**Background**
Schools and hobby shops sell robot kits in which the pupil fits the controller, motor driver and battery. Our customers, who pack these kits, want a small tracked robot chassis, delivered bare but ready to drive. It steers by running its two tracks at different speeds. They compare offers on price, and their support desks pay for every track that comes off.

**Goals**
- Carry 0.5 kg of boards, cells and sensors on top.
- Run at about 0.5 m/s unloaded on 6 V.
- Drive straight and turn on the spot with the full payload on indoor floors, with friction up to 0.5. The tracks must stay on.
- Clear at least 12 mm of floor between the tracks.
- Offer a flat mounting area of at least 120 x 60 mm.
- Let the buyer measure track travel in steps of 10 mm or finer with sensors added later.
- Allow a damaged track to be repaired in class, cheaply and with hand tools.

**Constraints**
- Volume: 4,000 chassis a year.
- Cost: this is a cheap product, and price ranks above long life.
- Size: it must fit a storage tray of 190 x 190 mm, 70 mm high.
- Mass: at most 450 g without the buyer's equipment.
- Supply: four AA cells (6 V) and a two-channel driver rated at 1.5 A a channel, both the buyer's.
- Mounting: the buyer's boards use M3 screws, and leads from the drive must reach them.
- Environment: dry rooms, dust, hair and carpet, with rough handling by pupils.
- Maker: a general metal and plastics firm that can machine, cast, weld, mould, print, form and finish. It has regular suppliers for rubber, forgings, extrusions, springs, fasteners, bearings, motors and electronics.

**Design reasoning**

**What the floor asks of each track**

I allow 370 g for the chassis. With 0.5 kg on top it weighs 0.87 kg, or 8.5 N. Driving straight, I take rolling drag as a tenth of the weight and 1 m/s² of acceleration. That is 0.85 + 0.87 = 1.7 N, or 0.86 N a track.

Turning on the spot is worse, because the tracks scrub sideways. A track can't be asked for more than its grip: 0.5 x 4.3 N = 2.1 N.

At 0.5 m/s, a wheel that lays about 150 mm a turn needs 200 rpm. Its working radius is 24.2 mm, so straight driving takes 0.021 N m a side and a loaded spin, with the payload in the middle, up to about 0.052 N m.

**Motor: the common yellow gearmotor**

A TT gearmotor (48:1, 3 to 6 V) gives 200 rpm free, 0.03 N m running and 0.08 N m stalled. It draws 1.2 A stalled, inside the driver's 1.5 A. A metal gearmotor would have a stronger shaft, but costs too much for this kit.

Straight driving is within the running torque. A loaded spin is above it and below stall, so it is for seconds at a time. It draws about 0.2 + 1.0 x 0.052/0.08 = 0.85 A. The motor would stall at that torque on 6 x 0.85/1.2 = 4.3 V, so the cells must hold about 4.5 V at its tags.

**Both motors at the rear**

The motors sit side by side, with 17 mm between their inner shaft ends. Motors at opposite corners would also fit, but then one track would pull along its floor run and the other over the top and round its rear wheel, and the two would behave differently. With rear drive, forward pull tightens only the floor run and the slack stays on top.

Each track runs round a sprocket and an idler 104.1 mm apart. Sprung road wheels would spread the weight, but add pieces to a cheap product. I leave them out, so the weight stands under the four wheels.

**Tracks of pinned links**

A one-piece rubber belt is quick to fit. Driven by friction, it needs standing tension, which would bend the motor's plastic shaft even at rest, and one tear scraps it. The steel axles called for below would bear that tension, but a tear would still cost the whole belt. I use 48 moulded acetal links a side at 7.6 mm pitch, each on a 1.2 mm stainless pin. One link or pin is then the spare part.

The links are 42 mm wide. Two rings of 20 teeth, 27.4 mm apart between their middles, drive each link at two places and hold it square. Twenty pitches lay 152 mm a turn, which gives 0.51 m/s at 200 rpm.

Two rows of guide horns run between the idler's rims with 0.65 mm of room each side. The rims are chamfered and the horn tips lean away from them, so a link 2 mm off line still enters.

Each front axle sits in a 10 x 6 mm slot that lets it move 2.1 mm either way. The whole 4.2 mm exceeds half a pitch, so a worn track can lose one link and be set again.

**The overhung shaft is the weak point**

The sprocket's middle lies 31 mm outside the section where the shaft's flats begin. There the 5.4 mm acetal shaft is 3.7 mm thick, with a section modulus of about 10.4 mm³ in its weak direction.

- Payload central, spinning: weight, side scrub and track pull give about 117 N mm, or 11 MPa.
- Payload on a rear corner, spinning: about 5 N on one sprocket, and 23 MPa.
- A hand leaning on the wheel: 22 N x 31 mm / 10.4 mm³ = 66 MPa, about acetal's yield.

A separate steel axle in its own bearings would cure this, but adds an axle, bearings and a second coupling a side. Pupils will handle the chassis roughly, so before release each sprocket must get such an axle, strong enough for the 50 N hand that I allow at the front. What this adds in price and mass has to be worked out. The model doesn't have these axles yet: its sprockets still hang on the motors' plastic shafts.

A turned aluminium coupling carries the sprocket out from the short shaft. Its socket fits the shaft's flats and takes the torque, a tapping screw into the shaft's end holds it on, and a set screw takes up play. One M5 screw clamps both sprocket halves against its shoulder.

**A deck bent from one sheet**

The deck is 2 mm aluminium 5052, laser-cut, bent and anodised: 135 x 75 x 35 mm with four tabs. A moulded tub would need a large tool for 4,000 a year, and every new hole would mean changing it.

I size the front tabs for a 50 N hand on an idler, 30 mm out. Spread over the 37.8 mm of tab left beside a screw hole, that is 1,500 / 25 = 60 MPa on average, with more close to the axle. A 1 mm sheet would see about 238 MPa and stay bent. The deck's 27.7 cm³ weighs 74 g. The same shape in steel would weigh 217 g and take the chassis past 450 g.

All four tabs carry the gearmotor's screw pattern. The top has slots, 3.2 mm holes for M3 screws and a 13.5 mm hole for leads.

**Wheels and how they are made**

Sprockets and idlers are ABS mouldings in two halves. The idler's rims leave a groove for the horns, and the sprocket's rings stand on either side of them, so a one-piece wheel would need side-opening tools. Split, each half opens straight along its axis, with 1 degree of draft on the deep walls.

Each idler turns on two 684 ball bearings. A tube, a collar and a stand-off carry the axle's clamp through the inner rings only, and the outer bearing stands 0.3 mm off its shoulder so that the balls aren't squeezed. Friction alone would not justify bearings. I take them because a moulded bore would need grease, and grease holds floor dust.

Links are moulded with side cores for the hinge bores. Pins are headed from wire. Coupling and sleeves are turned from bar.

**Sensors and leads**

A 20-slot disc sits on each shaft's inner end, close to slots in the deck where the buyer can hang light barriers. The electrics end at the motors' solder tags. Leads aren't in the model yet; they are to rise through the round hole.

**Assembly and service**

1. Screw the gearmotors inside the rear tabs and press on the discs.
2. Fit the couplings with their screws.
3. Build each idler on its axle, then pin the track round idler and sprocket in a jig.
4. Slide the set onto the coupling and into the front slot, fit the sprocket screw, set the sag and tighten the axle nut.

To change a link, slacken the axle and turn the pin to the end of a wheel. It lies about 76 mm from the middle there, past the deck's end at 67.5 mm, so a thin punch can drive it out inward.

**Check against the brief**

- Tray: met. The chassis is 166 mm wide, 163 mm long (165 with the idlers fully out) and about 60 mm high.
- Mass: met as drawn, at 370 to 390 g. Whether the steel axles, with their bearings and couplings, keep within the 60 g left is to be checked.
- Payload: not shown on the plastic shafts. On a rear corner, 23 MPa is below acetal's yield of about 66, but leaves out the notch where the flats begin and creep while parked. The shaft's fatigue life at 23 MPa is to be tested, and the steel axles must be sized for this load.
- Speed: met, 0.51 m/s with the tracks off the floor. The bare chassis's rolling drag (0.0044 of the 0.08 N m) brings it to about 0.48.
- Driving straight, loaded: met for torque, 0.021 against 0.03 N m. Holding a line isn't shown: the speed difference between paired motors has to be measured, and the buyer's controller may have to trim it.
- Turning on the spot, loaded: missed as continuous duty, which would take a stronger motor but isn't asked for, and not yet shown in bursts of seconds with the payload in the middle. The buyer's cells and driver must leave 4.5 V at the tags while both motors draw 1.7 A, which has to be measured. With the payload at one side edge, that track carries about 5.5 N and needs 0.5 x 5.5 N x 24.2 mm = 0.067 N m, close to stall. That takes 6 x 1.04/1.2 = 5.2 V at the tags, so this is to be tested, and a stronger motor fitted if the cells sag below it. On a rubber mat the grip can exceed the 3.3 N stall pull, and the motor may stall.
- Tracks staying on: to be tested, both ways and in spins.
- Floor clearance: met, 14.8 mm under the rear tabs.
- Mounting area: met, 135 x 67 mm flat. The tracks stand about 9 mm above the deck at the front, so boards wider than 82 mm need spacers.
- Travel steps: met, 7.6 mm a slot, once the buyer fits sensors.
- Driver current: met at stall, 1.2 A. Reversing at full speed can briefly draw (6 + 5)/5 = 2.2 A, so the buyer's program must slow the motors first.
- Boards and leads: met for boards, with eight 3.2 mm holes. Missed for leads, since none is fitted: each motor must get a soldered pair that reaches up through the 13.5 mm hole.
- Dust, hair and carpet: to be tested.
- Rough handling: missed, since about 22 N on one sprocket bends its shaft. The steel axles must cure this.
- Volume: to be tested on the pinning jig, which must set 384,000 pins a year.
- Repair: to be tested. A hex key, a spanner and a punch free a link, but pressing the new pin's knurl home by hand is unproven.
- Cost: not costed; this must be done, steel axles included, before release. The 96 pinned hinges are the main labour.

The known weak spots are the plastic shaft, which can't bear leaning on the chassis or a loaded drop (the steel axles must cure the first and be tested for the second), the lack of a sprung tensioner, and a stance that is 0.9 degrees nose up.

design.py (build123d, millimetres) builds the pieces and their assembly, and ends with product, the parts list, where each made piece names the folder of its shop programs. Its other words: bodies: what moves as one, the first standing still; joins: how the copies of a body hold; joints: a tree, each at 0 in the pose drawn; loops: pins that close a linkage; couples: gears, screws, belts and cables; rolls: how it runs on the floor; cables: drawn only; order: each copy with the way it comes from, and how far; show: about six seconds of the product at work; along: threaded on before the wire is fixed; carries: the load of its use; yearly: how many are made in a year; spec: the ratings, loads, sizes and flows of such a product; drives: what moves each axis; tools: tool points with their payload; tolerances: datums, sizes and fits that matter, by piece. Part 1 of 2:

FILE: design.py
"""Small tracked robot chassis: a bent deck, two TT gearmotors, two sprockets, two idlers and two link tracks."""
from itertools import accumulate
from math import acos, asin, atan2, cos, degrees, pi, radians, sin, sqrt, tan

from build123d import *


UP = (Align.CENTER, Align.CENTER, Align.MIN)
DOWN = (Align.CENTER, Align.CENTER, Align.MAX)
SIDES = (1, -1)
DRAFT, SEAT_DRAFT = 1.0, 0.6
SLOPE = tan(radians(DRAFT))
WALL, ROOT_R, CHAMFER, PRESS = 1.6, 0.5, 0.4, 0.05
M3, M4, M5, M3_CLEAR, M4_CLEAR, M5_CLEAR, M5_CORE = 3.0, 4.0, 5.0, 3.2, 4.3, 5.3, 4.2
DRILL_POINT = 0.3
CRUSH, CRUSH_RIB_R, CRUSH_PLAY = 0.2, 0.5, 0.1  # a moulded seat is wide by the play and grips with ribs that are tight by the crush

# Track
PITCH, TEETH, LINKS, FLOOR_LINKS, IDLER_LINKS = 7.6, 20, 48, 13, 11
AXLE_SPAN, IDLER_R, IDLER_PLAY = 104.1, 24.0, 0.1
TRACK_X, TRACK_W = 41.2, 42.0
LINK_SWING, CLOSING_ANGLE, CLOSING_SHIFT = (-8, 50), 40, 2.7
TOOTH_ANGLE = 360 / TEETH
PITCH_R = PITCH / 2 / sin(pi / TEETH)
RUN_R = PITCH / 2 / tan(pi / TEETH)

# Link: x from its inner edge, its own pin on the x axis, the next pin at y = PITCH, the tread toward -z
TREAD_H, BAR_W, BAR_START, BAR_END_R = 4.5, 2.2, 2.0, 3.8
NOTCHES, NOTCH_W, NOTCH_H = (12.6, 21.7, 31.8), 2.8, 0.9
EYE_R, EYE_PLAY = 1.6, 0.2
KNUCKLES = ((5.6, 9.4), (15.6, 19.2), (24.2, 29.2), (34.4, 37.6))
KNUCKLE_FLARES = ((2.0, 0.7), (0.7, 1.1), (0.7, 1.1), (1.5, 0.6))
WEB_IN, WEB_OUT, WEB_END, HOOD_END, FIN_START = 0.3, 0.7, 5.3, 3.6, 1.6
RIB_T = 0.8  # the thinnest wall that fills
RIB_H, RIB_END, LIP_H, FIN_PAD_W, FIN_PAD_H = 2.7, 5.9, 1.7, 1.8, 1.2
DIMPLE_X, DIMPLE_D, DIMPLE_H = 24.4, 1.4, 0.2
HORNS, HORN_Y = NOTCHES[1:], 3.6
HORN_SECTIONS = ((WEB_IN, 1.8, 3.4, 0), (3.6, 1.6, 2.3, 0), (6.2, 0.8, 1.5, 0.3))  # height, width, length and lean toward the other horn
PIN_HEAD_D, PIN_HEAD_H = 2.2, 0.5
PIN_D, PIN_L, PIN_POINT, PIN_STEP = 1.2, 39.5, (0.6, 1.0), 0.2
KNURL_D, KNURL_L, KNURL_SEAT, SEAT_LEAD = 1.6, 2.0, 1.5, 0.15  # a diamond knurl of 0.3 pitch, over its points, which bite into the seat
KNURL_LIMIT, SEAT_LIMIT = 0.02, 0.035  # either way, so that the smallest knurl still bites in the widest seat
LUG_BORE, KNUCKLE_BORE, BORE_DRAFT = 1.3, 1.35, 0.5  # the bores at their narrowest, in the middle of the link
BORE_RUN_OUT = 1.0  # each bore's core pin ends in the steel beyond its last eye
KNUCKLE_SET = 0.05  # the knuckle's bore is set back so that its play stretches the track less
LUGS = tuple(zip((BAR_START, *(b + EYE_PLAY for a, b in KNUCKLES)), (*(a - EYE_PLAY for a, b in KNUCKLES), TRACK_W)))

# The idlers are larger than the sprockets, so the chassis stands a little nose up, tilted about the sprockets' axis
WRAP_R = IDLER_R + IDLER_PLAY + EYE_R
TILT = degrees(asin((WRAP_R - RUN_R) / AXLE_SPAN))
AXLE_Y, AXLE_Z = AXLE_SPAN / 2, TREAD_H + PITCH_R * cos(radians(TOOTH_ANGLE / 2 + TILT))
STANCE = Pos(0, AXLE_Y, AXLE_Z) * Rot(-TILT, 0, 0) * Pos(0, -AXLE_Y, -AXLE_Z)

# TT gearmotor, to its catalogue sizes: the output on the x axis, the pip toward +x, the motor toward -y
CASE_W, CASE_H, CASE_NOSE, CASE_BACK, CASE_R, CASE_EDGE_R, CASE_WALL = 18.0, 22.0, 11.2, 25.4, 3.5, 0.7, 1.1
NECK_D, NECK_W, NECK_END = 21.8, 16.4, 36.4
MOUNT_Y, MOUNT_SPAN, MOUNT_BOSS_D = 20.3, 17.5, 5.2
PIP_D, PIP_H = 4.0, 1.8
NOSE_LUG, NOSE_LUG_T, NOSE_HOLE_D = 5.0, 2.6, 2.8
HOOK_Y, HOOK, HOOK_WINDOW = 30.4, (1.6, 2.0, 4.5), (4.0, 5.0)
SHAFT_D, SHAFT_FLATS, SHAFT_L, SHAFT_FLAT_L = 5.4, 3.7, 36.0, 8.0
SHAFT_END_HOLE = (1.6, 7.0)
CASE_SCREW_Y, CASE_SCREW_SPAN, CASE_SCREW = 22.9, 11.8, (2.0, 13.0, 3.5, 1.4)
STRAP_W, STRAP_T, STRAP_START, STRAP_R = 10.0, 0.8, 28.0, 1.6
CAN_D, CAN_W, CAN_L, CAN_T = 20.0, 15.0, 20.0, 0.5
CAP_L, CAP_WALL, CAP_BOSS, CAP_NOTCH, CAP_TONGUE = 5.0, 1.2, (9.0, 7.6, 2.4), (2.0, 2.6, 4.0), (2.0, 2.0)
TAG_SPAN, TAG_Z, TAG_W, TAG_T, TAG_OUT = 12.0, 22.0, 2.2, 0.3, 2.4
MODULE, BACKLASH, GEAR_CENTRES, GEAR_PIN_D, GEAR_PLAY, GEAR_HUB_D = 0.5, 0.1, 11.25, 2.0, 0.1, 7.0
PINION, CROWN, STAGE_2, STAGE_3, STAGE_4 = 8, 26, (9, 36), (16, 28), (14, 30)  # 48.75 to 1
STAGE_4_X, STAGE_3_X, CROWN_X, STAGE_2_X = (-7.8, -5.3), (-5.1, -2.9), (2.8, 3.8), (4.0, 6.4)
CROWN_TOOTH = (0.9, 0.2, 1.1)  # root, tip and height
ROTOR_D, ROTOR_L, ROTOR_Z, POLE_W, POLE_SHOE, AIR_GAP, MAGNET = 12.6, 9.0, 5.0, 2.0, 1.0, 0.4, (11.6, 13.0)
COIL_R, COIL_T, COMMUTATOR, THRUST_COLLAR, BRUSH_KNEE = (2.2, 4.5), 1.6, (4.0, 6.0), (3.2, 1.5), 4.5
MOTOR_SHAFT_D, MOTOR_SHAFT_Z, MOTOR_SHAFT_HOLE, FRONT_BOSS, BUSH, PINION_L = 2.0, (-8.4, 28.0), 2.8, (6.0, 1.6), (4.4, 1.6), 5.4
ROOM_W = CASE_W - 2 * CASE_WALL

# Deck: its top face on z = 0
DECK_L, DECK_W, DECK_H, SHEET = 135.0, 75.0, 35.0, 2.0
BEND_R = 2.0  # the tightest bend that the sheet bears
RELIEF_W, RELIEF_DEPTH = 1.4, 1.0  # a relief beside each tab
WAIST_W, DECK_CORNER_R, AXLE_DROP = 72.5, 1.0, 21.5
TAB_START, TAB_END, TAB_R = 25.5, 66.5, 6.0
SLOT_W = 3.6
OUTER_SLOT_X, OUTER_SLOT_Y, OUTER_SLOT_L = 28.3, 43.8, 33.0
INNER_SLOT_X, INNER_SLOT_Y, INNER_SLOT_L = 13.0, 42.4, 37.4
CABLE_HOLE_Y, CABLE_HOLE_D = 42.7, 13.5
BOARD_HOLES = ((0, 26.5), (0, 7.5), (-28.3, -11.3), (28.3, -11.3), (21.4, -27), (21.4, -54.7), (-21.4, -54.7), (-21.4, -40))
SHAFT_HOLE_D = 7.0  # clears the gearmotor's shaft wherever its pip and screws let it sit
AXLE_SLOT_L, AXLE_SLOT_W = 10.0, 6.0  # in the front tabs the shaft's hole is a slot, which sets the track's sag
PIP_HOLE_D, SPARE_HOLE_D, SPARE_HOLE = 4.2, 2.6, (3.0, 10.5)
TAB_IN, TAB_OUT, FLAT_X = DECK_W / 2 - SHEET, DECK_W / 2, DECK_W / 2 - SHEET - BEND_R
DECK_Z, MOTOR_X = AXLE_Z + AXLE_DROP, TAB_IN - CASE_W / 2
# Every tab has the TT gearmotor's pattern, as (y, z, d): pip and two screws; the rear ones also have the shaft's hole and a spare one
TAB_HOLES = ((AXLE_Y - GEAR_CENTRES, -AXLE_DROP, PIP_HOLE_D), *((AXLE_Y - MOUNT_Y, s * MOUNT_SPAN / 2 - AXLE_DROP, M3_CLEAR) for s in SIDES))
REAR_TAB_HOLES = ((AXLE_Y, -AXLE_DROP, SHAFT_HOLE_D), (AXLE_Y + SPARE_HOLE[0], -AXLE_DROP - SPARE_HOLE[1], SPARE_HOLE_D))

# Encoder disc
DISC_D, DISC_T, DISC_HUB_D, DISC_HUB_H = 24.0, 3.0, 8.6, 1.5
DISC_SLOTS, DISC_SLOT_R, DISC_SLOT = 20, 8.7, (3.8, 1.1)
DISC_X = MOTOR_X - SHAFT_L / 2 + CHAMFER

# Coupling: z from its end beside the tab
COUPLING_GAP, COUPLING_D, COUPLING_L = 1.0, 11.5, 23.7
SOCKET_PLAY, SOCKET_LEAD, SOCKET_RELIEF_D, SET_SCREW_Z, SET_SCREW_L = 0.05, 0.3, 1.2, 3.2, 4.0
SHAFT_SCREW, SHAFT_SCREW_CLEAR, SOCKET_FLOOR = (2.0, 8.0, 3.8, 1.7), 2.2, 2.0
SPIGOT_D, SPIGOT_FLATS, SPIGOT_L, SPIGOT_THREAD_L = 8.5, 7.0, 6.5, 11.0
COUPLING_X = TAB_OUT + COUPLING_GAP
SOCKET_D, SOCKET_FLATS, SOCKET_L = SHAFT_D + SOCKET_PLAY, SHAFT_FLATS + SOCKET_PLAY, MOTOR_X + SHAFT_L / 2 - COUPLING_X
SOCKET_CORNER = sqrt(SOCKET_D ** 2 - SOCKET_FLATS ** 2) / 2

# Sprocket: z outward from the face where its halves meet
KEY_L, KEY_PLAY, KEY_CRUSH, SEAT_Z, SPROCKET_SCREW_L = 4.5, 0.2, 0.09, 4.5, 12.0
SPIGOT_GAP = 0.4  # the spigot ends short of the outer half's floor, so that the screw clamps both halves on the coupling's shoulder
PEG_R, PEG_D, PEG_H, PEG_PLAY, PEG_BOSS_D = 7.6, 2.4, 3.0, 0.1, 4.8  # two pegs hold the tooth rings in phase within 0.4 degrees
INNER_RING_Z, OUTER_RING_Z, RING_T = -14.2, 13.2, 2.5
TIP_R, ROOT_CIRCLE_R, GULLET_R, FLANK_ANGLE = 25.5, PITCH_R - EYE_R - 0.05, 1.8, 47
TOOTH_LEAD = (1.0, 0.5)  # radial and axial; the bevel on the rings' facing sides leads a link in that arrives off line
RING_R, RING_STEP_R, RING_STEP = 18.2, 19.8, 0.5
STUD_R, STUD_D, STUD_TOP_D, STUD_H = 21.2, 1.3, 1.0, 0.4
CONE_R, CONE_Z, SKIRT_Z = 17.8, 12.0, 3.5
CAP_R, CAP_Z, CAP_CROWN, CAP_HOLE_D = 10.3, 11.2, 0.5, 9.8
SPOKES, SPOKE_T, SPOKE_ROOT_Z, SPOKE_BOW = 10, 1.3, 8.4, 1.1
SPOKE_FOOT = ((13.5, SKIRT_Z), (17.6, CONE_Z), (CONE_R + WALL / 2, CONE_Z))
HUB_R, TRUMPET_HUB_R, TRUMPET_NECK_R, TRUMPET_BOW, TRUMPET_BORE_D = 6.3, 7.5, 10.6, 1.0, 12.0
SPROCKET_X = COUPLING_X + COUPLING_L + KEY_L

# Idler: z outward from its middle, where the halves' posts and bosses meet
RIM_START, RIM_END = 6.6, 14.5
RIM_LEAD = (0.8, 0.6)  # radial and axial; the chamfer leads the guide horns in between the rims
FACE_Z, FACE_DISH, BEAD_R, BEAD_W, BEAD_H = 13.4, 3.0, 20.6, 1.0, 0.4
BOSS_R, BOSS_Z, BOSS_NOTCHES, BOSS_NOTCH = 7.7, 11.4, 6, (2.2, 1.6, 0.9)
IDLER_RIBS, IDLER_RIB_T, IDLER_RIB_H = 6, 1.1, 2.4
IDLER_SCREWS, IDLER_SCREW_R, WELL_D, POST_D = 3, 12.0, 4.6, 7.0
IDLER_SCREW, SCREW_BOSS_D, SCREW_PILOT_D, SCREW_CLEAR_D, WELL_FLOOR = (2.2, 9.5, 4.2, 1.8), 4.8, 1.8, 2.5, 2.0
BEARING_ID, BEARING_OD, BEARING_W, BEARING_RINGS, BEARING_RIBS = 4.0, 9.0, 4.0, (5.6, 6.0), 6  # 684
BEARING_CRUSH = 0.15  # the bearings are captive, so their ribs only centre them
BEARING_FLOAT = 0.3  # the outer bearing stays off its shoulder, so that the axle's clamp never loads the balls
OUTER_SEAT_Z, INNER_SEAT_Z, IDLER_BORE_D = 0.0, 6.5, 7.0
HUB_JOINT, PILOT_D, PILOT_L = 1.8, 9.6, 2.4
TUBE_D, TUBE_BORE, TUBE_CHAMFER, COLLAR_L = 6.0, 4.2, 0.25, 2.5
STANDOFF_D, STANDOFF_NOSE_L, STANDOFF_PILOT_D, STANDOFF_PILOT_L = 11.5, 3.0, 5.8, 1.6
IDLER_X = TRACK_X + sum(HORNS) / 2
OUTER_BEARING_X, INNER_BEARING_X = IDLER_X + OUTER_SEAT_Z + BEARING_FLOAT, IDLER_X - INNER_SEAT_Z - BEARING_W
TUBE_L, STANDOFF_L = OUTER_SEAT_Z + BEARING_FLOAT + INNER_SEAT_Z, INNER_BEARING_X - TAB_OUT

# Standard parts. The machine screws carry a nylon locking patch; their threads are drawn plain
# Tightening in N m, on top of the patch's running torque: axle nut 1.0, sprocket screw 0.3, motor nuts 0.2, idler screws 0.1, shaft screw 0.06, set screw 0.03
# The coupling is held by its body while its screws are driven
AXLE_SCREW_L, MOTOR_SCREW, WASHER = 50.0, (M3, 28.0, 5.6, 2.4), (M4_CLEAR, 12.0, 1.6)
M3_NUT, M4_NUT, M4_CAP, M5_CAP = (M3, 5.5, 2.4), (M4, 7.0, 3.2), (M4, 7.0, 3.0), (M5, 8.5, 4.0)


def polar(r, angle):
    return r * cos(radians(angle)), r * sin(radians(angle))


def outline(points, plane=Plane.XZ):
    """A closed profile of straight lines."""
    with BuildSketch(plane) as profile:
        with BuildLine():
            Polyline(*points, close=True)
        make_face()
    return profile.sketch


def corners(profile, *points):
    """The vertices of a profile that lie at the given points."""
    return [profile.vertices().sort_by_distance((*point, 0))[0] for point in points]


def flatted(d, across, plane=Plane.XY):
    """A circle with two flats, which face the plane's y."""
    with BuildSketch(plane) as section:
        Circle(d / 2)
        Rectangle(2 * d, across, mode=Mode.INTERSECT)
    return section.sketch


def crush_rib(length):
    """A round rib with a lead-in at its upper end."""
    with BuildPart() as rib:
        Cylinder(CRUSH_RIB_R, length, align=UP)
        chamfer(rib.edges().sort_by(Axis.Z)[-1], CHAMFER)
    return rib.part


def deck_top():
    """The flat between the bends, with its slots and holes."""
    with BuildSketch() as top:
        RectangleRounded(2 * FLAT_X, DECK_L, DECK_CORNER_R)
        RectangleRounded(WAIST_W, 2 * (TAB_START - RELIEF_W), DECK_CORNER_R)
        with GridLocations(2 * FLAT_X, 2 * TAB_START - RELIEF_W, 2, 2):
            SlotOverall(2 * RELIEF_DEPTH, RELIEF_W, mode=Mode.SUBTRACT)
        with GridLocations(2 * OUTER_SLOT_X, 2 * OUTER_SLOT_Y, 2, 2):
            SlotOverall(OUTER_SLOT_L, SLOT_W, rotation=90, mode=Mode.SUBTRACT)
        with Locations(*[(s * INNER_SLOT_X, INNER_SLOT_Y) for s in SIDES]):
            SlotOverall(INNER_SLOT_L, SLOT_W, rotation=90, mode=Mode.SUBTRACT)
        with Locations((0, CABLE_HOLE_Y)):
            Circle(CABLE_HOLE_D / 2, mode=Mode.SUBTRACT)
        with Locations(*BOARD_HOLES):
            Circle(M3_CLEAR / 2, mode=Mode.SUBTRACT)
    return top.sketch


def make_deck():
    drop = SHEET + BEND_R
    with BuildPart() as deck:
        # One tab with its bend, mirrored to four
        with BuildSketch(Plane.XZ.offset(-TAB_END)):
            with Locations((FLAT_X, -drop)):
                Circle(drop)
                Circle(BEND_R, mode=Mode.SUBTRACT)
                Rectangle(drop, drop, align=Align.MIN, mode=Mode.INTERSECT)
        extrude(amount=TAB_END - TAB_START)
        with BuildSketch(Plane.YZ.offset(TAB_IN)) as tab:
            with Locations((TAB_START, -DECK_H)):
                Rectangle(TAB_END - TAB_START, DECK_H - drop, align=Align.MIN)
            fillet(tab.vertices().group_by(Axis.Y)[0], TAB_R)
            for y, z, d in TAB_HOLES:
                with Locations((y, z)):
                    Circle(d / 2, mode=Mode.SUBTRACT)
        extrude(amount=SHEET)
        mirror(about=Plane.XZ)
        mirror(about=Plane.YZ)
        extrude(deck_top(), -SHEET)
        with BuildSketch(Plane.YZ):
            for y, z, d in REAR_TAB_HOLES:
                with Locations((y, z)):
                    Circle(d / 2)
            with Locations((-AXLE_Y, -AXLE_DROP)):
                SlotOverall(AXLE_SLOT_L, AXLE_SLOT_W)
        extrude(amount=TAB_OUT, both=True, mode=Mode.SUBTRACT)
    return deck.part


def knuckle_pocket(a, b):
    """The room under the cross bar for the knuckle of the link behind, which runs from a to b."""
    r = EYE_R + EYE_PLAY
    start, end, lean = a - EYE_PLAY, b + EYE_PLAY, r * SLOPE
    with BuildPart() as pocket:
        with BuildSketch(Plane.YZ):
            Circle(r)
            Rectangle(2 * r, r, align=(Align.CENTER, Align.MIN))
            Rectangle(r, 2 * r, align=(Align.MAX, Align.CENTER))
        extrude(amount=TRACK_W)
        extrude(outline([(start + lean, -r), (end - lean, -r), (end + lean, r), (start - lean, r)]), PITCH, both=True, mode=Mode.INTERSECT)
    return pocket.part


def hinge_bore(eyes, d, y, edge, seat=()):
    """The bore through a row of eyes: it widens from d in each eye on its way to the edge, and may end in a seat of (x, r) points."""
    way, r = 1 if edge > eyes[0][0] else -1, d / 2
    spans = [(a - EYE_PLAY / 2, b + EYE_PLAY / 2)[::way] for a, b in eyes[::way]]
    start = spans[0][0] - way * BORE_RUN_OUT
    wall = [(start, r)]
    for a, b in spans:
        wall.append((a, r))
        r += abs(b - a) * tan(radians(BORE_DRAFT))
        wall.append((b, r))
    wall += seat
    with BuildPart() as bore:
        revolve(outline([(start, 0), *wall, (edge, wall[-1][1]), (edge, 0)], Plane((0, y, 0))), Axis((0, y, 0), (1, 0, 0)))
    return bore.part


def inner_bores(edge):
    """Three lugs and two knuckles open toward the inner edge. The pin enters here, and its knurl grips in the first lug."""
    r = KNURL_SEAT / 2
    seat = [(LUGS[0][1] + BORE_RUN_OUT, r), (BAR_START + SEAT_LEAD, r), (BAR_START, r + SEAT_LEAD)]
    return [hinge_bore(LUGS[1:3], LUG_BORE, 0, edge, seat), hinge_bore(KNUCKLES[:2], KNUCKLE_BORE, PITCH - KNUCKLE_SET, edge)]


def outer_bores(edge):
    """Two lugs and two knuckles open toward the outer edge."""
    return [hinge_bore(LUGS[3:], LUG_BORE, 0, edge), hinge_bore(KNUCKLES[2:], KNUCKLE_BORE, PITCH - KNUCKLE_SET, edge)]


def knuckle(a, b, left, right):
    """An eye round the next pin, from a to b, on an arm that flares toward the cross bar and is dished between its ribs."""
    half, far = BAR_W / 2, PITCH + 2 * EYE_R
    side = [(0, WEB_IN), (0, -RIB_H), (RIB_END - (RIB_H - EYE_R) * SLOPE, -RIB_H), (RIB_END, -EYE_R), (PITCH, -EYE_R), (PITCH, WEB_IN)]
    dish = [(a - left + RIB_T, half / 2), (b + right - RIB_T, half / 2), (b - RIB_T, RIB_END - RIB_T), (a + RIB_T, RIB_END - RIB_T)]
    floor = [(half - RIB_H * SLOPE, -RIB_H), (HOOD_END, -WEB_OUT), (RIB_END, -WEB_OUT), (RIB_END, -RIB_H)]
    with BuildPart() as arm:
        # The flanks are drafted both ways from the pins' plane
        for z in (-TREAD_H, 0, TREAD_H):
            start, end = a + abs(z) * SLOPE, b - abs(z) * SLOPE
            add(outline([(start - left, half / 2), (end + right, half / 2), (end, WEB_END), (end, far), (start, far), (start, WEB_END)], Plane.XY.offset(z)))
        loft(ruled=True)
        with BuildSketch(Plane.YZ):
            add(outline(side, Plane.XY))
            with Locations((PITCH, 0)):
                Circle(EYE_R)
        extrude(amount=TRACK_W, mode=Mode.INTERSECT)
        with BuildPart(mode=Mode.SUBTRACT):
            extrude(outline(dish, Plane.XY.offset(-RIB_H)), RIB_H, taper=DRAFT)
            extrude(outline(floor, Plane.YZ), TRACK_W, dir=(1, 0, 0), mode=Mode.INTERSECT)
    return arm.part


def make_track_link():
    half, lean, lap = BAR_W / 2, TREAD_H * SLOPE, RIB_T / 2
    gaps = [(b - lap, a + lap) for (_, b), (a, _) in zip(KNUCKLES, KNUCKLES[1:])]
    fin_end, lip_start = KNUCKLES[0][0] + lap, WEB_END - RIB_T
    with BuildPart() as link:
        # Cross bar with rounded ends, three notches and a dimple
        extrude(outline([(-half, 0), (half, 0), (half - lean, -TREAD_H), (lean - half, -TREAD_H)], Plane.YZ), TRACK_W, dir=(1, 0, 0))
        with BuildSketch(Plane.XZ) as face:
            with Locations((BAR_START, -TREAD_H)):
                Rectangle(TRACK_W - BAR_START, TREAD_H, align=Align.MIN)
            fillet(face.vertices().group_by(Axis.Y)[0], BAR_END_R)
            with Locations(*[(x, -TREAD_H) for x in NOTCHES]):
                Rectangle(NOTCH_W, 2 * NOTCH_H, mode=Mode.SUBTRACT)
        extrude(amount=BAR_W, both=True, mode=Mode.INTERSECT)
        with Locations((DIMPLE_X, 0, -TREAD_H)):
            Cone(DIMPLE_D / 2, DIMPLE_D / 2 - DIMPLE_H, DIMPLE_H, align=UP, mode=Mode.SUBTRACT)
        # A barrel round the link's own pin; the pockets part it into five lugs, of which the sprocket's teeth drive the second and the last
        with BuildSketch(Plane.YZ.offset(BAR_START)):
            Circle(EYE_R)
        extrude(amount=TRACK_W - BAR_START)
        # Webs: the inner one runs out as a fin with a raised pad and rib, the two middle ones end in a lip
        with BuildSketch(Plane.XY.offset(WEB_IN)):
            with Locations((0, FIN_START)):
                Rectangle(fin_end, WEB_END - FIN_START, align=Align.MIN)
            for a, b in ((BAR_START, fin_end), *gaps[1:]):
                with Locations((a, 0)):
                    Rectangle(b - a, WEB_END, align=Align.MIN)
        extrude(amount=-WEB_IN - WEB_OUT)
        pad = [(0, FIN_START), (FIN_PAD_W, FIN_START), (FIN_PAD_W, lip_start), (fin_end, lip_start), (fin_end, WEB_END), (0, WEB_END)]
        extrude(outline(pad, Plane.XY.offset(-WEB_OUT)), WEB_OUT - FIN_PAD_H, taper=DRAFT)
        # The lips, and the bridge over the window of the inner teeth
        for (a, b), (top, bottom) in zip(gaps, ((LIP_H, RIB_H), (WEB_OUT, LIP_H), (WEB_OUT, LIP_H))):
            with BuildSketch(Plane.XY.offset(-top)):
                with Locations((a, lip_start)):
                    Rectangle(b - a, RIB_T, align=Align.MIN)
            extrude(amount=top - bottom, taper=DRAFT)
        for (a, b), flares in zip(KNUCKLES, KNUCKLE_FLARES):
            add(knuckle(a, b, *flares))
            add(knuckle_pocket(a, b), mode=Mode.SUBTRACT)
        # Guide horns, which run between the idler's rims; their tips are pointed away from the rims
        for x, way in zip(HORNS, SIDES):
            for z, width, length, inward in HORN_SECTIONS:
                with BuildSketch(Plane.XY.offset(z)):
                    with Locations((x + way * inward, HORN_Y)):
                        Rectangle(width, length)
            loft(ruled=True)
        add(inner_bores(0) + outer_bores(TRACK_W + BORE_RUN_OUT), mode=Mode.SUBTRACT)
    return link.part


def pin_shank():
    """(r, z) from the knurl to the point; z = 0 under the head."""
    r, (point_d, point_l) = PIN_D / 2, PIN_POINT
    return [(KNURL_D / 2, KNURL_L - PIN_STEP), (r, KNURL_L + PIN_STEP), (r, PIN_L - point_l), (point_d / 2, PIN_L), (0, PIN_L)]


def make_track_pin():
    with BuildPart() as pin:
        with BuildSketch(Plane.XZ) as profile:
            add(outline([(0, -PIN_HEAD_H), (PIN_HEAD_D / 2, -PIN_HEAD_H), (PIN_HEAD_D / 2, 0), (KNURL_D / 2, 0), *pin_shank()], Plane.XY))
            fillet(corners(profile, (PIN_HEAD_D / 2, -PIN_HEAD_H)), CHAMFER)
        revolve(axis=Axis.Z)
    return pin.part


def tooth_ring(z):
    """Teeth with round gullets for the links' lugs; a tooth stands on each axis."""
    depth, side = polar(GULLET_R, FLANK_ANGLE)
    foot = Vector(-depth, side)
    top = foot + Vector(side, depth) * 2
    with BuildSketch(Plane.XY.offset(z)) as ring:
        Circle(TIP_R)
        Circle(RING_STEP_R, mode=Mode.SUBTRACT)
        with BuildSketch(mode=Mode.PRIVATE) as gullet:
            with BuildLine():
                ThreePointArc(foot, (-GULLET_R, 0), (foot.X, -foot.Y))
                Polyline(foot, top, (top.X, -top.Y), (foot.X, -foot.Y))
            make_face()
        with PolarLocations(ROOT_CIRCLE_R + GULLET_R, TEETH, start_angle=TOOTH_ANGLE / 2):
            add(gullet.sketch, mode=Mode.SUBTRACT)
    return ring.sketch


def tooth_bevel(z, way):
    """What the lead-in takes off the teeth's tips on their face at z; the teeth lie toward way."""
    radial, axial = TOOTH_LEAD
    with BuildPart() as bevel:
        revolve(outline([(TIP_R - radial, z), (TIP_R + radial, z), (TIP_R + radial, z + way * 2 * axial)]), Axis.Z)
    return bevel.part


def make_outer_sprocket():
    face, hole_r, under = OUTER_RING_Z + RING_T, CAP_HOLE_D / 2, CAP_Z - CAP_CROWN - WALL
    skirt_r, lean, peg_hole = CAP_R - WALL, (CAP_Z - SKIRT_Z) * SLOPE, (PEG_D + PEG_PLAY) / 2
    with BuildPart() as sprocket:
        extrude(tooth_ring(OUTER_RING_Z), RING_T)
        add(tooth_bevel(OUTER_RING_Z, 1), mode=Mode.SUBTRACT)
        # Stepped rim inside the teeth
        revolve(outline([(CONE_R, CONE_Z), (CONE_R + WALL, CONE_Z), (RING_STEP_R, OUTER_RING_Z), (RING_STEP_R, face - RING_STEP), (RING_R, face - RING_STEP),
                         (RING_R - RING_STEP / 2, OUTER_RING_Z)]), Axis.Z)
        # Hub with its hollow, crowned cap
        with BuildSketch(Plane.XZ) as profile:
            with BuildLine():
                Polyline((0, 0), (HUB_R - under * SLOPE, 0), (HUB_R, under), (skirt_r - lean, under), (skirt_r, SKIRT_Z), (CAP_R + lean, SKIRT_Z), (CAP_R, CAP_Z - CAP_CROWN),
                         (skirt_r, CAP_Z), (hole_r, CAP_Z), (hole_r - lean, SEAT_Z), (0, SEAT_Z), close=True)
            make_face()
            fillet(corners(profile, (HUB_R, under), (skirt_r, under), (hole_r, SEAT_Z), (CAP_R, CAP_Z - CAP_CROWN)), ROOT_R)
        revolve(axis=Axis.Z)
        # Spokes, which sweep down from the ring to the cap, with open windows between them
        with BuildPart(mode=Mode.PRIVATE) as spoke:
            thin, thick = SPOKE_T / 2, SPOKE_T / 2 + (face - SKIRT_Z) * SLOPE
            extrude(outline([(thick, SKIRT_Z), (thin, face), (-thin, face), (-thick, SKIRT_Z)], Plane.YZ), TIP_R, dir=(1, 0, 0))
            with BuildSketch(Plane.XZ):
                with BuildLine():
                    rim, root = (RING_R + RING_STEP / 4, face - RING_STEP), (CAP_R - WALL / 2, SPOKE_ROOT_Z)
                    Polyline(root, (root[0], SKIRT_Z), *SPOKE_FOOT, (rim[0] + RING_STEP, OUTER_RING_Z), rim)
                    SagittaArc(rim, root, SPOKE_BOW)
                make_face()
            extrude(amount=SPOKE_T, both=True, mode=Mode.INTERSECT)
        with PolarLocations(0, SPOKES):
            add(spoke.part)
        # Dummy bolt heads
        with Locations((0, 0, face)), PolarLocations(STUD_R, TEETH):
            Cone(STUD_D / 2, STUD_TOP_D / 2, STUD_H, align=UP)
        # Socket for the coupling's flats, and the screw's hole
        extrude(flatted(SPIGOT_D + KEY_PLAY, SPIGOT_FLATS + KEY_PLAY), SPIGOT_L + SPIGOT_GAP - KEY_L, taper=SEAT_DRAFT, mode=Mode.SUBTRACT)
        chamfer(sprocket.faces().sort_by(Axis.Z)[0].inner_wires()[0].edges(), CHAMFER)
        Cylinder(M5_CLEAR / 2, face, align=UP, mode=Mode.SUBTRACT)
        # Bosses for the inner half's pegs, cored to the cap
        with GridLocations(0, 2 * PEG_R, 1, 2):
            Cone(PEG_BOSS_D / 2, PEG_BOSS_D / 2 + under * SLOPE, under + WALL / 2, align=UP)
            Cone(peg_hole, peg_hole - under * tan(radians(SEAT_DRAFT)), under, align=UP, mode=Mode.SUBTRACT)
            Cone(peg_hole + CHAMFER / 2, peg_hole - CHAMFER / 2, CHAMFER, align=UP, mode=Mode.SUBTRACT)
    return sprocket.part


def make_inner_sprocket():
    back, bore_r = INNER_RING_Z, TRUMPET_BORE_D / 2
    lip, mouth = (RING_STEP_R, back + RING_T), (RING_R, back + RING_STEP)
    neck, throat = (TRUMPET_NECK_R, 0), (TRUMPET_NECK_R - WALL / 2, -WALL - RING_STEP)
    with BuildPart() as sprocket:
        extrude(tooth_ring(back), RING_T)
        add(tooth_bevel(back + RING_T, -1), mode=Mode.SUBTRACT)
        # Trumpet from the ring to the hub, which reaches back over the coupling
        with BuildSketch(Plane.XZ) as profile:
            with BuildLine():
                Polyline(mouth, (RING_STEP_R, mouth[1]), lip)
                SagittaArc(lip, neck, TRUMPET_BOW)
                Polyline(neck, (0, 0), (0, -KEY_L), (bore_r, -KEY_L), (bore_r - (back + KEY_L) * SLOPE, back), (TRUMPET_HUB_R, back), (TRUMPET_HUB_R - back * SLOPE, throat[1]), throat)
                SagittaArc(mouth, throat, TRUMPET_BOW)
            make_face()
            fillet(corners(profile, throat, (TRUMPET_HUB_R, throat[1])), ROOT_R)
        revolve(axis=Axis.Z)
        # The bore takes the coupling's spigot; two ribs grip each flat
        extrude(flatted(SPIGOT_D + KEY_PLAY, SPIGOT_FLATS + KEY_PLAY), -KEY_L, mode=Mode.SUBTRACT)
        shoulder = sprocket.faces().filter_by(Plane.XY).sort_by_distance((0, 0, -KEY_L))[0]
        chamfer(shoulder.inner_wires()[0].edges(), CHAMFER)
        with GridLocations(SPIGOT_FLATS / 2, SPIGOT_FLATS - KEY_CRUSH + 2 * CRUSH_RIB_R, 2, 2):
            add(crush_rib(KEY_L - 2 * CHAMFER), rotation=(180, 0, 0))
        # Pegs that enter the outer half
        with GridLocations(0, 2 * PEG_R, 1, 2):
            Cone(PEG_D / 2, PEG_D / 2 - PEG_H * tan(radians(SEAT_DRAFT)), PEG_H, align=UP)
        chamfer(sprocket.edges().group_by(Axis.Z)[-1], CHAMFER)
    return sprocket.part


def coupling_profile():
    """(r, z) of the outside, from the socket's end to the spigot's."""
    r, spigot, top = COUPLING_D / 2, SPIGOT_D / 2, COUPLING_L + SPIGOT_L
    return [(r - CHAMFER, 0), (r, CHAMFER), (r, COUPLING_L - CHAMFER / 2), (r - CHAMFER / 2, COUPLING_L), (spigot, COUPLING_L), (spigot, top - CHAMFER), (spigot - CHAMFER, top)]


def make_coupling():
    top, seat = COUPLING_L + SPIGOT_L, SOCKET_L + SOCKET_FLOOR
    # The shaft screw drops through the sprocket screw's thread and draws the socket's floor onto the shaft's end
    bore = [(M5 / 2, top), (M5 / 2, top - SPIGOT_THREAD_L), (M5_CORE / 2, top - SPIGOT_THREAD_L), (M5_CORE / 2, seat), (SHAFT_SCREW_CLEAR / 2, seat), (SHAFT_SCREW_CLEAR / 2, 0)]
    with BuildPart() as coupling:
        revolve(outline(coupling_profile() + bore), Axis.Z)
        # The double-D socket takes the TT shaft, 5.4 with flats of 3.7; its corners are drilled out for the cutter
        extrude(flatted(SOCKET_D, SOCKET_FLATS), SOCKET_L, mode=Mode.SUBTRACT)
        chamfer(coupling.faces().sort_by(Axis.Z)[0].inner_wires()[0].edges(), SOCKET_LEAD)
        relief = revolve(outline([(0, 0), (SOCKET_RELIEF_D / 2, 0), (SOCKET_RELIEF_D / 2, SOCKET_L), (0, SOCKET_L + DRILL_POINT * SOCKET_RELIEF_D)]), Axis.Z, mode=Mode.PRIVATE)
        with GridLocations(2 * SOCKET_CORNER, SOCKET_FLATS, 2, 2):
            add(relief, mode=Mode.SUBTRACT)
        # Two flats drive the sprocket
        with Locations((0, 0, COUPLING_L)), GridLocations(0, SPIGOT_FLATS + COUPLING_D, 1, 2):
            Box(COUPLING_D, COUPLING_D, SPIGOT_L, align=UP, mode=Mode.SUBTRACT)
        # The set screw presses the shaft on the socket's far flat, which takes up the play
        with Locations((0, 0, SET_SCREW_Z)):
            Cylinder(M3 / 2, COUPLING_D, rotation=(-90, 0, 0), align=UP, mode=Mode.SUBTRACT)
    return coupling.part


def dish_z(r):
    """The height of an idler's face, which sinks from the bead to the boss."""
    return FACE_Z - FACE_DISH * (BEAD_R - r) / (BEAD_R - BOSS_R)


def idler_half(seat_z, hub_end):
    """A dished disc with its face toward +z and the floor of its 684's seat at seat_z; the hub ends in the points hub_end."""
    rim_in, lean, seat_r = IDLER_R - WALL, (FACE_Z - RIM_START) * SLOPE, (BEARING_OD + CRUSH_PLAY) / 2
    rim_root, hub_root, boss_root = (rim_in - lean, FACE_Z - WALL), (HUB_R, dish_z(HUB_R) - WALL), (BOSS_R, dish_z(BOSS_R))
    with BuildPart() as half:
        with BuildSketch(Plane.XZ) as profile:
            with BuildLine():
                # Bead, rim, underside, hub, bearing seat, boss and dish
                ThreePointArc((BEAD_R, FACE_Z), (BEAD_R + BEAD_W / 2, FACE_Z + BEAD_H), (BEAD_R + BEAD_W, FACE_Z))
                Polyline((BEAD_R + BEAD_W, FACE_Z), (rim_in, FACE_Z), (rim_in + CHAMFER / 2, RIM_END), (IDLER_R - CHAMFER / 2, RIM_END), (IDLER_R, FACE_Z),
                         (IDLER_R - lean, RIM_START + RIM_LEAD[1]), (IDLER_R - lean - RIM_LEAD[0], RIM_START), (rim_in + lean, RIM_START), rim_root,
                         (BEAD_R, FACE_Z - WALL), hub_root, (HUB_R - FACE_Z * SLOPE, hub_end[0][1]), *hub_end,
                         (IDLER_BORE_D / 2, seat_z), (seat_r, seat_z), (seat_r + (BOSS_Z - seat_z) * SLOPE, BOSS_Z), (BOSS_R - CHAMFER / 2, BOSS_Z), boss_root, (BEAD_R, FACE_Z))
            make_face()
            fillet(corners(profile, rim_root, hub_root, boss_root, (rim_in, FACE_Z)), ROOT_R)
        revolve(axis=Axis.Z)
        with Locations((0, 0, BOSS_Z)), PolarLocations(BOSS_R - BOSS_NOTCH[0] / 4, BOSS_NOTCHES, start_angle=30):
            Box(*BOSS_NOTCH, align=DOWN, mode=Mode.SUBTRACT)
        # Ribs under the dish, and crush ribs in the seat
        inner, outer = HUB_R - WALL / 3, rim_in + WALL / 3
        side = [(inner, dish_z(inner) - WALL / 2), (outer, dish_z(outer) - WALL), (outer, dish_z(outer) - WALL - IDLER_RIB_H), (inner, dish_z(inner) - WALL - IDLER_RIB_H)]
        rib = extrude(outline(side), IDLER_RIB_T / 2, both=True, mode=Mode.PRIVATE)
        with PolarLocations(0, IDLER_RIBS):
            add(rib)
        with Locations((0, 0, seat_z)), PolarLocations((BEARING_OD - BEARING_CRUSH) / 2 + CRUSH_RIB_R, BEARING_RIBS, start_angle=30):
            add(crush_rib(BEARING_W + CHAMFER))
    return half.part


def make_outer_idler():
    r, end, web = PILOT_D / 2, -HUB_JOINT - PILOT_L, dish_z(IDLER_SCREW_R) - WALL
    with BuildPart() as idler:
        add(idler_half(OUTER_SEAT_Z, [(r, -HUB_JOINT), (r, end + CHAMFER), (r - CHAMFER, end), (IDLER_BORE_D / 2 + (OUTER_SEAT_Z - end) * SLOPE, end)]))
        # Bosses for the screws that join the halves, cored to the web
        with PolarLocations(IDLER_SCREW_R, IDLER_SCREWS):
            Cone(SCREW_BOSS_D / 2, SCREW_BOSS_D / 2 + FACE_Z * SLOPE, web + WALL / 2, align=UP)
            Cone(SCREW_PILOT_D / 2, SCREW_PILOT_D / 2 - web * tan(radians(SEAT_DRAFT)), web, align=UP, mode=Mode.SUBTRACT)
            Cone(SCREW_PILOT_D / 2 + CHAMFER, SCREW_PILOT_D / 2 - CHAMFER, 2 * CHAMFER, align=UP, mode=Mode.SUBTRACT)
    return idler.part


def make_inner_idler():
    r, floor, face = (PILOT_D + KEY_PLAY) / 2, HUB_JOINT + PILOT_L + KEY_PLAY, dish_z(IDLER_SCREW_R)
    with BuildPart() as idler:
        add(idler_half(INNER_SEAT_Z, [(r + CHAMFER / 2, HUB_JOINT), (r, HUB_JOINT + CHAMFER), (r, floor), (IDLER_BORE_D / 2 + (INNER_SEAT_Z - floor) * SLOPE, floor)]))
        # Hollow posts with a raised lip, in which the screws' heads lie
        with PolarLocations(IDLER_SCREW_R, IDLER_SCREWS):
            Cone(POST_D / 2, POST_D / 2 + FACE_Z * SLOPE, face - WALL / 2, align=UP)
            with Locations((0, 0, face)):
                Cylinder(POST_D / 2, 1.5 * WALL)
            Cylinder(SCREW_CLEAR_D / 2, WELL_FLOOR, align=UP, mode=Mode.SUBTRACT)
            with Locations((0, 0, WELL_FLOOR)):
                Cone(WELL_D / 2, WELL_D / 2 + RIM_END * SLOPE, RIM_END, align=UP, mode=Mode.SUBTRACT)
    return idler.part


def spacer_profile(length):
    """(r, z) of the outside; the chamfers leave faces that meet only the 684's inner ring."""
    r = TUBE_D / 2
    return [(r - TUBE_CHAMFER, 0), (r, TUBE_CHAMFER), (r, length - TUBE_CHAMFER), (r - TUBE_CHAMFER, length)]


def standoff_profile():
    """(r, z) of the outside, from the pilot in the tab to the nose on the 684's inner ring."""
    r, nose, pilot, shoulder = STANDOFF_D / 2, TUBE_D / 2, STANDOFF_PILOT_D / 2, STANDOFF_L - STANDOFF_NOSE_L
    return [(pilot - CHAMFER, -STANDOFF_PILOT_L), (pilot, CHAMFER - STANDOFF_PILOT_L), (pilot, 0), (r - CHAMFER / 2, 0), (r, CHAMFER / 2),
            (r, shoulder - r + nose), (nose, shoulder), *spacer_profile(STANDOFF_L)[2:]]


def sleeve(profile):
    """A turned piece that slides on the M4 axle screw."""
    with BuildPart() as body:
        revolve(outline([(TUBE_BORE / 2, profile[0][1]), *profile, (TUBE_BORE / 2, profile[-1][1])]), Axis.Z)
    return body.part


def make_bearing_tube():
    return sleeve(spacer_profile(TUBE_L))


def make_axle_collar():
    return sleeve(spacer_profile(COLLAR_L))


def make_standoff():
    return sleeve(standoff_profile())


def make_encoder_disc():
    with BuildPart() as disc:
        with BuildSketch():
            Circle(DISC_D / 2)
            with PolarLocations(DISC_SLOT_R, DISC_SLOTS):
                Rectangle(*DISC_SLOT, mode=Mode.SUBTRACT)
        extrude(amount=DISC_T)
        with Locations((0, 0, DISC_T)):
            Cone(DISC_HUB_D / 2, DISC_HUB_D / 2 - DISC_HUB_H * SLOPE, DISC_HUB_H, align=UP)
        fillet(disc.edges().filter_by(GeomType.CIRCLE).group_by(Axis.Z)[1].sort_by(SortBy.RADIUS)[0], ROOT_R)
        # The bore takes the TT shaft, 5.4 with flats of 3.7; two ribs grip each flat
        extrude(flatted(SHAFT_D + CRUSH_PLAY, SHAFT_FLATS + CRUSH_PLAY), DISC_T + DISC_HUB_H, mode=Mode.SUBTRACT)
        chamfer(disc.faces().sort_by(Axis.Z)[-1].inner_wires()[0].edges(), CHAMFER)
        with GridLocations(SHAFT_FLATS / 2, SHAFT_FLATS - CRUSH + 2 * CRUSH_RIB_R, 2, 2):
            add(crush_rib(DISC_T + DISC_HUB_H - 2 * CHAMFER))
    return disc.part


# The bought TT gearmotor, part by part; its inside is that of such gearmotors

def along_motor(y):
    """A plane square to the motor, y from the output: its x is up, its y across the flats, its z toward the end cap."""
    return Plane(origin=(0, -y, 0), x_dir=(0, 0, 1), z_dir=(0, -1, 0))


def gear(teeth, plane, shift, turn=0.0):
    """Involute teeth of 20 degrees; turn is in pitches."""
    r, angle = MODULE * teeth / 2, radians(20)
    base, root, tip = r * cos(angle), r + (shift - 1.25) * MODULE, r + (shift + 0.9) * MODULE
    start = max(base, root + MODULE / 10)

    def half(radius):
        roll = acos(base / radius)
        return degrees((MODULE * (pi / 2 + 2 * shift * tan(angle)) - BACKLASH) / (2 * r) + tan(angle) - angle - tan(roll) + roll)

    with BuildSketch(plane) as wheel:
        with BuildLine():
            for k in range(teeth):
                mid, following = 360 * (k + turn) / teeth, 360 * (k + 1 + turn) / teeth - half(start)
                left, right = ([polar(q, mid + s * half(q)) for q in (start, (start + tip) / 2, tip)] for s in (-1, 1))
                ThreePointArc(*left)
                Line(left[2], right[2])
                ThreePointArc(*right)
                Polyline(right[0], polar(root, mid + half(start)), polar(root, following), polar(start, following))
        make_face()
    return wheel.sketch

def case_half(side):
    mounts = [(-MOUNT_Y, s * MOUNT_SPAN / 2) for s in SIDES]
    screws = [(-CASE_SCREW_Y, s * CASE_SCREW_SPAN / 2) for s in SIDES]
    screw_d, _, head_d, head_h = CASE_SCREW
    with BuildPart() as case:
        with BuildSketch(Plane.YZ) as plan:
            with Locations((CASE_NOSE, 0)):
                Rectangle(CASE_NOSE + CASE_BACK, CASE_H, align=(Align.MAX, Align.CENTER))
            fillet(plan.vertices().group_by(Axis.X)[-1], CASE_R)
        extrude(amount=side * CASE_W / 2)
        fillet(case.edges().group_by(Axis.X)[-1 if side > 0 else 0], CASE_EDGE_R)
        # Neck with the strap's hook, and the lug on the nose
        with BuildPart():
            extrude(flatted(NECK_D, NECK_W, along_motor(CASE_BACK)), NECK_END - CASE_BACK)
            split(bisect_by=Plane.YZ, keep=Keep.TOP if side > 0 else Keep.BOTTOM)
        with Locations((side * (NECK_W + HOOK[0]) / 2, -HOOK_Y, 0)):
            Box(*HOOK)
        with BuildSketch(Plane.YZ):
            with Locations((CASE_NOSE + NOSE_LUG / 2, 0)):
                Rectangle(NOSE_LUG, NOSE_LUG)
                Circle(NOSE_HOLE_D / 2, mode=Mode.SUBTRACT)
        extrude(amount=side * NOSE_LUG_T / 2)
        # Gear room with bosses round the screws, and the motor's seat
        with BuildSketch(Plane.YZ):
            with Locations((CASE_NOSE - CASE_WALL, 0)):
                RectangleRounded(CASE_NOSE + CASE_BACK - CASE_WALL - FRONT_BOSS[1], CASE_H - 2 * CASE_WALL, CASE_R - CASE_WALL, align=(Align.MAX, Align.CENTER))
            with Locations(*mounts, *screws):
                Circle(MOUNT_BOSS_D / 2, mode=Mode.SUBTRACT)
        extrude(amount=side * ROOM_W / 2, mode=Mode.SUBTRACT)
        extrude(flatted(CAN_D, CAN_W, along_motor(CASE_BACK)), NECK_END - CASE_BACK, mode=Mode.SUBTRACT)
        with Locations(along_motor(CASE_BACK)):
            Cylinder(FRONT_BOSS[0] / 2, FRONT_BOSS[1], align=DOWN, mode=Mode.SUBTRACT)
        # The half against the tab has thrust bosses, the pip and the screws' heads
        if side > 0:
            with BuildSketch(Plane.YZ.offset(ROOM_W / 2)):
                Circle(GEAR_HUB_D / 2 + CASE_WALL / 2)
                with Locations((-GEAR_CENTRES, 0)):
                    Circle(PIP_D / 2)
            extrude(amount=STAGE_2_X[1] + GEAR_PLAY - ROOM_W / 2)
            with Locations(Plane.YZ.offset(CASE_W / 2)):
                with Locations((-GEAR_CENTRES, 0)):
                    Cylinder(PIP_D / 2, PIP_H, align=UP)
                with Locations(*screws):
                    Cylinder(head_d / 2 + GEAR_PLAY, head_h + GEAR_PLAY, align=DOWN, mode=Mode.SUBTRACT)
        with Locations(Plane.YZ):
            Cylinder((SHAFT_D + GEAR_PLAY) / 2, 2 * CASE_W, mode=Mode.SUBTRACT)
            with Locations(*mounts):
                Cylinder(M3_CLEAR / 2, 2 * CASE_W, mode=Mode.SUBTRACT)
            with Locations(*screws):
                Cylinder(screw_d / 2, ROOM_W, mode=Mode.SUBTRACT)
            with Locations((-GEAR_CENTRES, 0)):
                Cylinder(GEAR_PIN_D / 2, ROOM_W + CASE_WALL, mode=Mode.SUBTRACT)
    return case.part


def make_gearbox_case():
    return case_half(1)


def make_gearbox_lid():
    return case_half(-1)


def make_gear_pin():
    with BuildPart() as pin:
        Cylinder(GEAR_PIN_D / 2, ROOM_W + CASE_WALL, rotation=(0, 90, 0))
    return pin.part


def make_crown_gear():
    (front, back), (root, tip, height) = CROWN_X, CROWN_TOOTH
    with BuildPart() as crown:
        with BuildSketch(Plane.YZ.offset(front)):
            Circle(MODULE * (CROWN + 2) / 2)
        extrude(amount=back - front)
        extrude(gear(STAGE_2[0], Plane.YZ.offset(back), 0.4), STAGE_2_X[1] - back)
        with BuildPart(mode=Mode.PRIVATE) as tooth:
            extrude(outline([(-root / 2, 0), (root / 2, 0), (tip / 2, -height), (-tip / 2, -height)], Plane.YZ.offset(MODULE * (CROWN - 2) / 2)), root, dir=(1, 0, 0))
        with Locations(Plane.YZ.offset(front)), PolarLocations(0, CROWN):
            add(tooth.part)
        with BuildSketch(Plane.YZ.offset(front)):
            Circle(PIP_D / 2)
        extrude(amount=STAGE_3_X[1] + GEAR_PLAY - front)
        Cylinder((GEAR_PIN_D + GEAR_PLAY) / 2, CASE_W, rotation=(0, 90, 0), mode=Mode.SUBTRACT)
    return crown.part


def make_second_gear():
    start = STAGE_4_X[1] + GEAR_PLAY
    with BuildPart() as second:
        extrude(gear(STAGE_3[0], Plane.YZ.offset(start), 0.4, 0.5), STAGE_3_X[1] - start)
        with BuildSketch(Plane.YZ.offset(STAGE_3_X[1])):
            Circle(GEAR_HUB_D / 2)
        extrude(amount=STAGE_2_X[0] - STAGE_3_X[1])
        extrude(gear(STAGE_2[1], Plane.YZ.offset(STAGE_2_X[0]), -0.4, 0.5), STAGE_2_X[1] - STAGE_2_X[0])
        Cylinder((SHAFT_D + GEAR_PLAY) / 2, CASE_W, rotation=(0, 90, 0), mode=Mode.SUBTRACT)
    return second.part


def make_third_gear():
    with BuildPart() as third:
        extrude(gear(STAGE_4[0], Plane.YZ.offset(STAGE_4_X[0]), 0.4), STAGE_3_X[0] - STAGE_4_X[0])
        extrude(gear(STAGE_3[1], Plane.YZ.offset(STAGE_3_X[0]), 0.1), STAGE_3_X[1] - STAGE_3_X[0])
        Cylinder((GEAR_PIN_D + GEAR_PLAY) / 2, CASE_W, rotation=(0, 90, 0), mode=Mode.SUBTRACT)
    return third.part


def make_output_shaft():
    with BuildPart() as shaft:
        Cylinder(SHAFT_D / 2, SHAFT_L, rotation=(0, 90, 0))
        chamfer(shaft.edges().filter_by(GeomType.CIRCLE), CHAMFER)
        with GridLocations(SHAFT_L - SHAFT_FLAT_L, SHAFT_FLATS + SHAFT_D, 2, 2):
            Box(SHAFT_FLAT_L, SHAFT_D, SHAFT_D, mode=Mode.SUBTRACT)
        # The wheel's end has a hole for a tapping screw
        with Locations(Plane.YZ.offset(SHAFT_L / 2)):
            Cylinder(SHAFT_END_HOLE[0] / 2, SHAFT_END_HOLE[1], align=DOWN, mode=Mode.SUBTRACT)
        extrude(gear(STAGE_4[1], Plane.YZ.offset(STAGE_4_X[0]), 0.1, 0.5), STAGE_4_X[1] - STAGE_4_X[0])
    return shaft.part


def make_motor_strap():
    end = CASE_BACK + CAN_L + CAP_L
    with BuildPart() as strap:
        with BuildSketch() as band:
            with Locations((0, -STRAP_START)):
                Rectangle(NECK_W + 2 * STRAP_T, end + STRAP_T - STRAP_START, align=(Align.CENTER, Align.MAX))
                Rectangle(NECK_W, end - STRAP_START, align=(Align.CENTER, Align.MAX), mode=Mode.SUBTRACT)
            fillet(band.vertices().group_by(Axis.Y)[1], STRAP_R)
            fillet(band.vertices().group_by(Axis.Y)[0], STRAP_R + STRAP_T)
        extrude(amount=STRAP_W / 2, both=True)
        with Locations((0, HOOK[1] / 2 - HOOK_Y, 0)):
            Box(2 * NECK_W, *HOOK_WINDOW, align=(Align.CENTER, Align.MAX, Align.CENTER), mode=Mode.SUBTRACT)
        extrude(flatted(*CAP_BOSS[:2], along_motor(end).rotated((0, 90, 0))), STRAP_T, mode=Mode.SUBTRACT)
    return strap.part


# The motor's parts: z from its front face toward the end cap, the flats facing y

def cap_tongues():
    """Two tongues of the end cap, which lie in notches of the can's rim."""
    with BuildPart() as tongues:
        with BuildSketch(Plane.XY.offset(CAN_L)):
            Circle(CAN_D / 2)
            Circle(CAN_D / 2 - CAN_T, mode=Mode.SUBTRACT)
            Rectangle(2 * CAN_D, CAP_TONGUE[0], mode=Mode.INTERSECT)
        extrude(amount=-CAP_TONGUE[1])
    return tongues.part


def make_motor_can():
    with BuildPart() as can:
        extrude(flatted(CAN_D, CAN_W), CAN_L)
        Cylinder(FRONT_BOSS[0] / 2, FRONT_BOSS[1], align=DOWN)
        extrude(flatted(CAN_D - 2 * CAN_T, CAN_W - 2 * CAN_T, Plane.XY.offset(CAN_T)), CAN_L, mode=Mode.SUBTRACT)
        with Locations((0, 0, CAN_T)):
            Cylinder(BUSH[0] / 2, BUSH[1], align=DOWN, mode=Mode.SUBTRACT)
        Cylinder(MOTOR_SHAFT_HOLE / 2, CAN_L, mode=Mode.SUBTRACT)
        add(cap_tongues(), mode=Mode.SUBTRACT)
    return can.part


def make_motor_magnet():
    with BuildPart() as magnet:
        with BuildSketch(Plane.XY.offset(ROTOR_Z + ROTOR_L / 2)):
            Circle(CAN_D / 2 - CAN_T)
            Circle(ROTOR_D / 2 + AIR_GAP, mode=Mode.SUBTRACT)
            Rectangle(CAN_D, MAGNET[0], align=(Align.MIN, Align.CENTER), mode=Mode.INTERSECT)
        extrude(amount=MAGNET[1] / 2, both=True)
    return magnet.part


def make_motor_cap():
    back = CAN_L + CAP_L
    with BuildPart() as cap:
        extrude(flatted(CAN_D, CAN_W, Plane.XY.offset(CAN_L)), CAP_L)
        fillet(cap.edges().group_by(Axis.Z)[-1], CAP_WALL)
        extrude(flatted(*CAP_BOSS[:2], Plane.XY.offset(back).rotated((0, 0, 90))), CAP_BOSS[2])
        extrude(flatted(CAN_D - 3 * CAP_WALL, CAN_W - 2 * CAP_WALL, Plane.XY.offset(CAN_L)), CAP_L - CAP_WALL, mode=Mode.SUBTRACT)
        add(cap_tongues())
        # Notches for the can's tangs, the rear bush's seat and slits for the tags
        with Locations((0, 0, back)), GridLocations(CAN_D, 0, 2, 1):
            Box(*CAP_NOTCH, align=DOWN, mode=Mode.SUBTRACT)
        with Locations((0, 0, back - CAP_WALL)):
            Cylinder(BUSH[0] / 2, BUSH[1], align=UP, mode=Mode.SUBTRACT)
        Cylinder(MOTOR_SHAFT_HOLE / 2, 2 * back, align=UP, mode=Mode.SUBTRACT)
        with Locations((0, -CAN_W / 2, TAG_Z)), GridLocations(TAG_SPAN, 0, 2, 1):
            Box(TAG_T, CAN_W / 2, TAG_W, mode=Mode.SUBTRACT)
    return cap.part


def make_motor_brush():
    """A solder tag that runs on as a leaf to the commutator."""
    x, leaf, tag = (TAG_SPAN - TAG_T) / 2, COMMUTATOR[0] / 2, -CAN_W / 2 - TAG_OUT
    strip = [(x, tag), (x + TAG_T, tag), (x + TAG_T, -BRUSH_KNEE), (leaf + TAG_T, -leaf / 2), (leaf + TAG_T, leaf), (leaf, leaf), (leaf, -(leaf + TAG_T) / 2), (x, -BRUSH_KNEE - TAG_T / 2)]
    with BuildPart() as brush:
        extrude(outline(strip, Plane.XY), TAG_W / 2, both=True)
        with Locations((x, tag + TAG_W / 2, 0)):
            Cylinder(TAG_W / 4, TAG_W, rotation=(0, 90, 0), mode=Mode.SUBTRACT)
    return brush.part


def make_motor_rotor():
    with BuildPart() as rotor:
        with Locations((0, 0, MOTOR_SHAFT_Z[0])):
            Cylinder(MOTOR_SHAFT_D / 2, MOTOR_SHAFT_Z[1] - MOTOR_SHAFT_Z[0], align=UP)
        # Three laminated poles
        with BuildSketch(Plane.XY.offset(ROTOR_Z)):
            Circle(ROTOR_D / 2)
            Circle(ROTOR_D / 2 - POLE_SHOE, mode=Mode.SUBTRACT)
            with PolarLocations(ROTOR_D / 2, 3, start_angle=60):
                Rectangle(4 * POLE_SHOE, POLE_W, mode=Mode.SUBTRACT)
            with PolarLocations(0, 3):
                Rectangle((ROTOR_D - POLE_SHOE) / 2, POLE_W, align=(Align.MIN, Align.CENTER))
            Circle(POLE_W)
        extrude(amount=ROTOR_L)
        with Locations((0, 0, CAN_L + CAP_L - CAP_WALL - GEAR_PLAY)):
            Cylinder((COMMUTATOR[0] - PRESS) / 2, COMMUTATOR[1], align=DOWN)
        with Locations((0, 0, CAN_T + GEAR_PLAY)):
            Cylinder(THRUST_COLLAR[0] / 2, THRUST_COLLAR[1], align=UP)
    return rotor.part


def make_motor_coil():
    with BuildPart() as coil:
        with BuildSketch(Plane.YZ.offset(COIL_R[0])):
            with Locations((0, ROTOR_Z + ROTOR_L / 2)):
                RectangleRounded(POLE_W + 2 * COIL_T, ROTOR_L + 2 * COIL_T, COIL_T)
                Rectangle(POLE_W, ROTOR_L, mode=Mode.SUBTRACT)
        extrude(amount=COIL_R[1] - COIL_R[0])
    return coil.part


def make_motor_pinion():
    with BuildPart() as pinion:
        extrude(gear(PINION, Plane.XY.offset(MOTOR_SHAFT_Z[0]), 0.3, 0.5), PINION_L)
        Cylinder(MOTOR_SHAFT_D / 2, CAN_L, mode=Mode.SUBTRACT)
    return pinion.part


# Standard parts

def pan_screw(d, length, head_d, head_h):
    with BuildPart() as screw:
        Cylinder(head_d / 2, head_h, align=UP)
        fillet(screw.edges().sort_by(Axis.Z)[-1], head_h * 0.55)
        Cylinder(d / 2, length, align=DOWN)
        chamfer(screw.edges().sort_by(Axis.Z)[0], d * 0.12)
        with Locations((0, 0, head_h)), PolarLocations(0, 2, angular_range=180):
            Box(d, d / 5, head_h * 0.55, align=DOWN, mode=Mode.SUBTRACT)
    return screw.part


def cap_screw(length, d, head_d, key):
    with BuildPart() as screw:
        Cylinder(head_d / 2, d, align=UP)
        chamfer(screw.edges().sort_by(Axis.Z)[-1], d / 10)
        Cylinder(d / 2, length, align=DOWN)
        chamfer(screw.edges().sort_by(Axis.Z)[0], d * 0.12)
        with BuildSketch(Plane.XY.offset(d)):
            RegularPolygon(key / 2, 6, major_radius=False)
        extrude(amount=-d * 0.55, mode=Mode.SUBTRACT)
    return screw.part


def make_set_screw(d=M3, key=1.5):
    with BuildPart() as screw:
        Cylinder(d / 2, SET_SCREW_L, align=DOWN)
        chamfer(screw.edges().sort_by(Axis.Z)[0], d * 0.12)
        with BuildSketch():
            RegularPolygon(key / 2, 6, major_radius=False)
        extrude(amount=-key, mode=Mode.SUBTRACT)
    return screw.part


def nut(d, across, height):
    land, corner, edge = across * 0.49, across * 0.59, height / 7
    with BuildPart() as body:
        with BuildSketch():
            RegularPolygon(across / 2, 6, major_radius=False)
        extrude(amount=height)
        revolve(outline([(d / 2, 0), (land, 0), (corner, edge), (corner, height - edge), (land, height), (d / 2, height)]), Axis.Z, mode=Mode.INTERSECT)
    return body.part
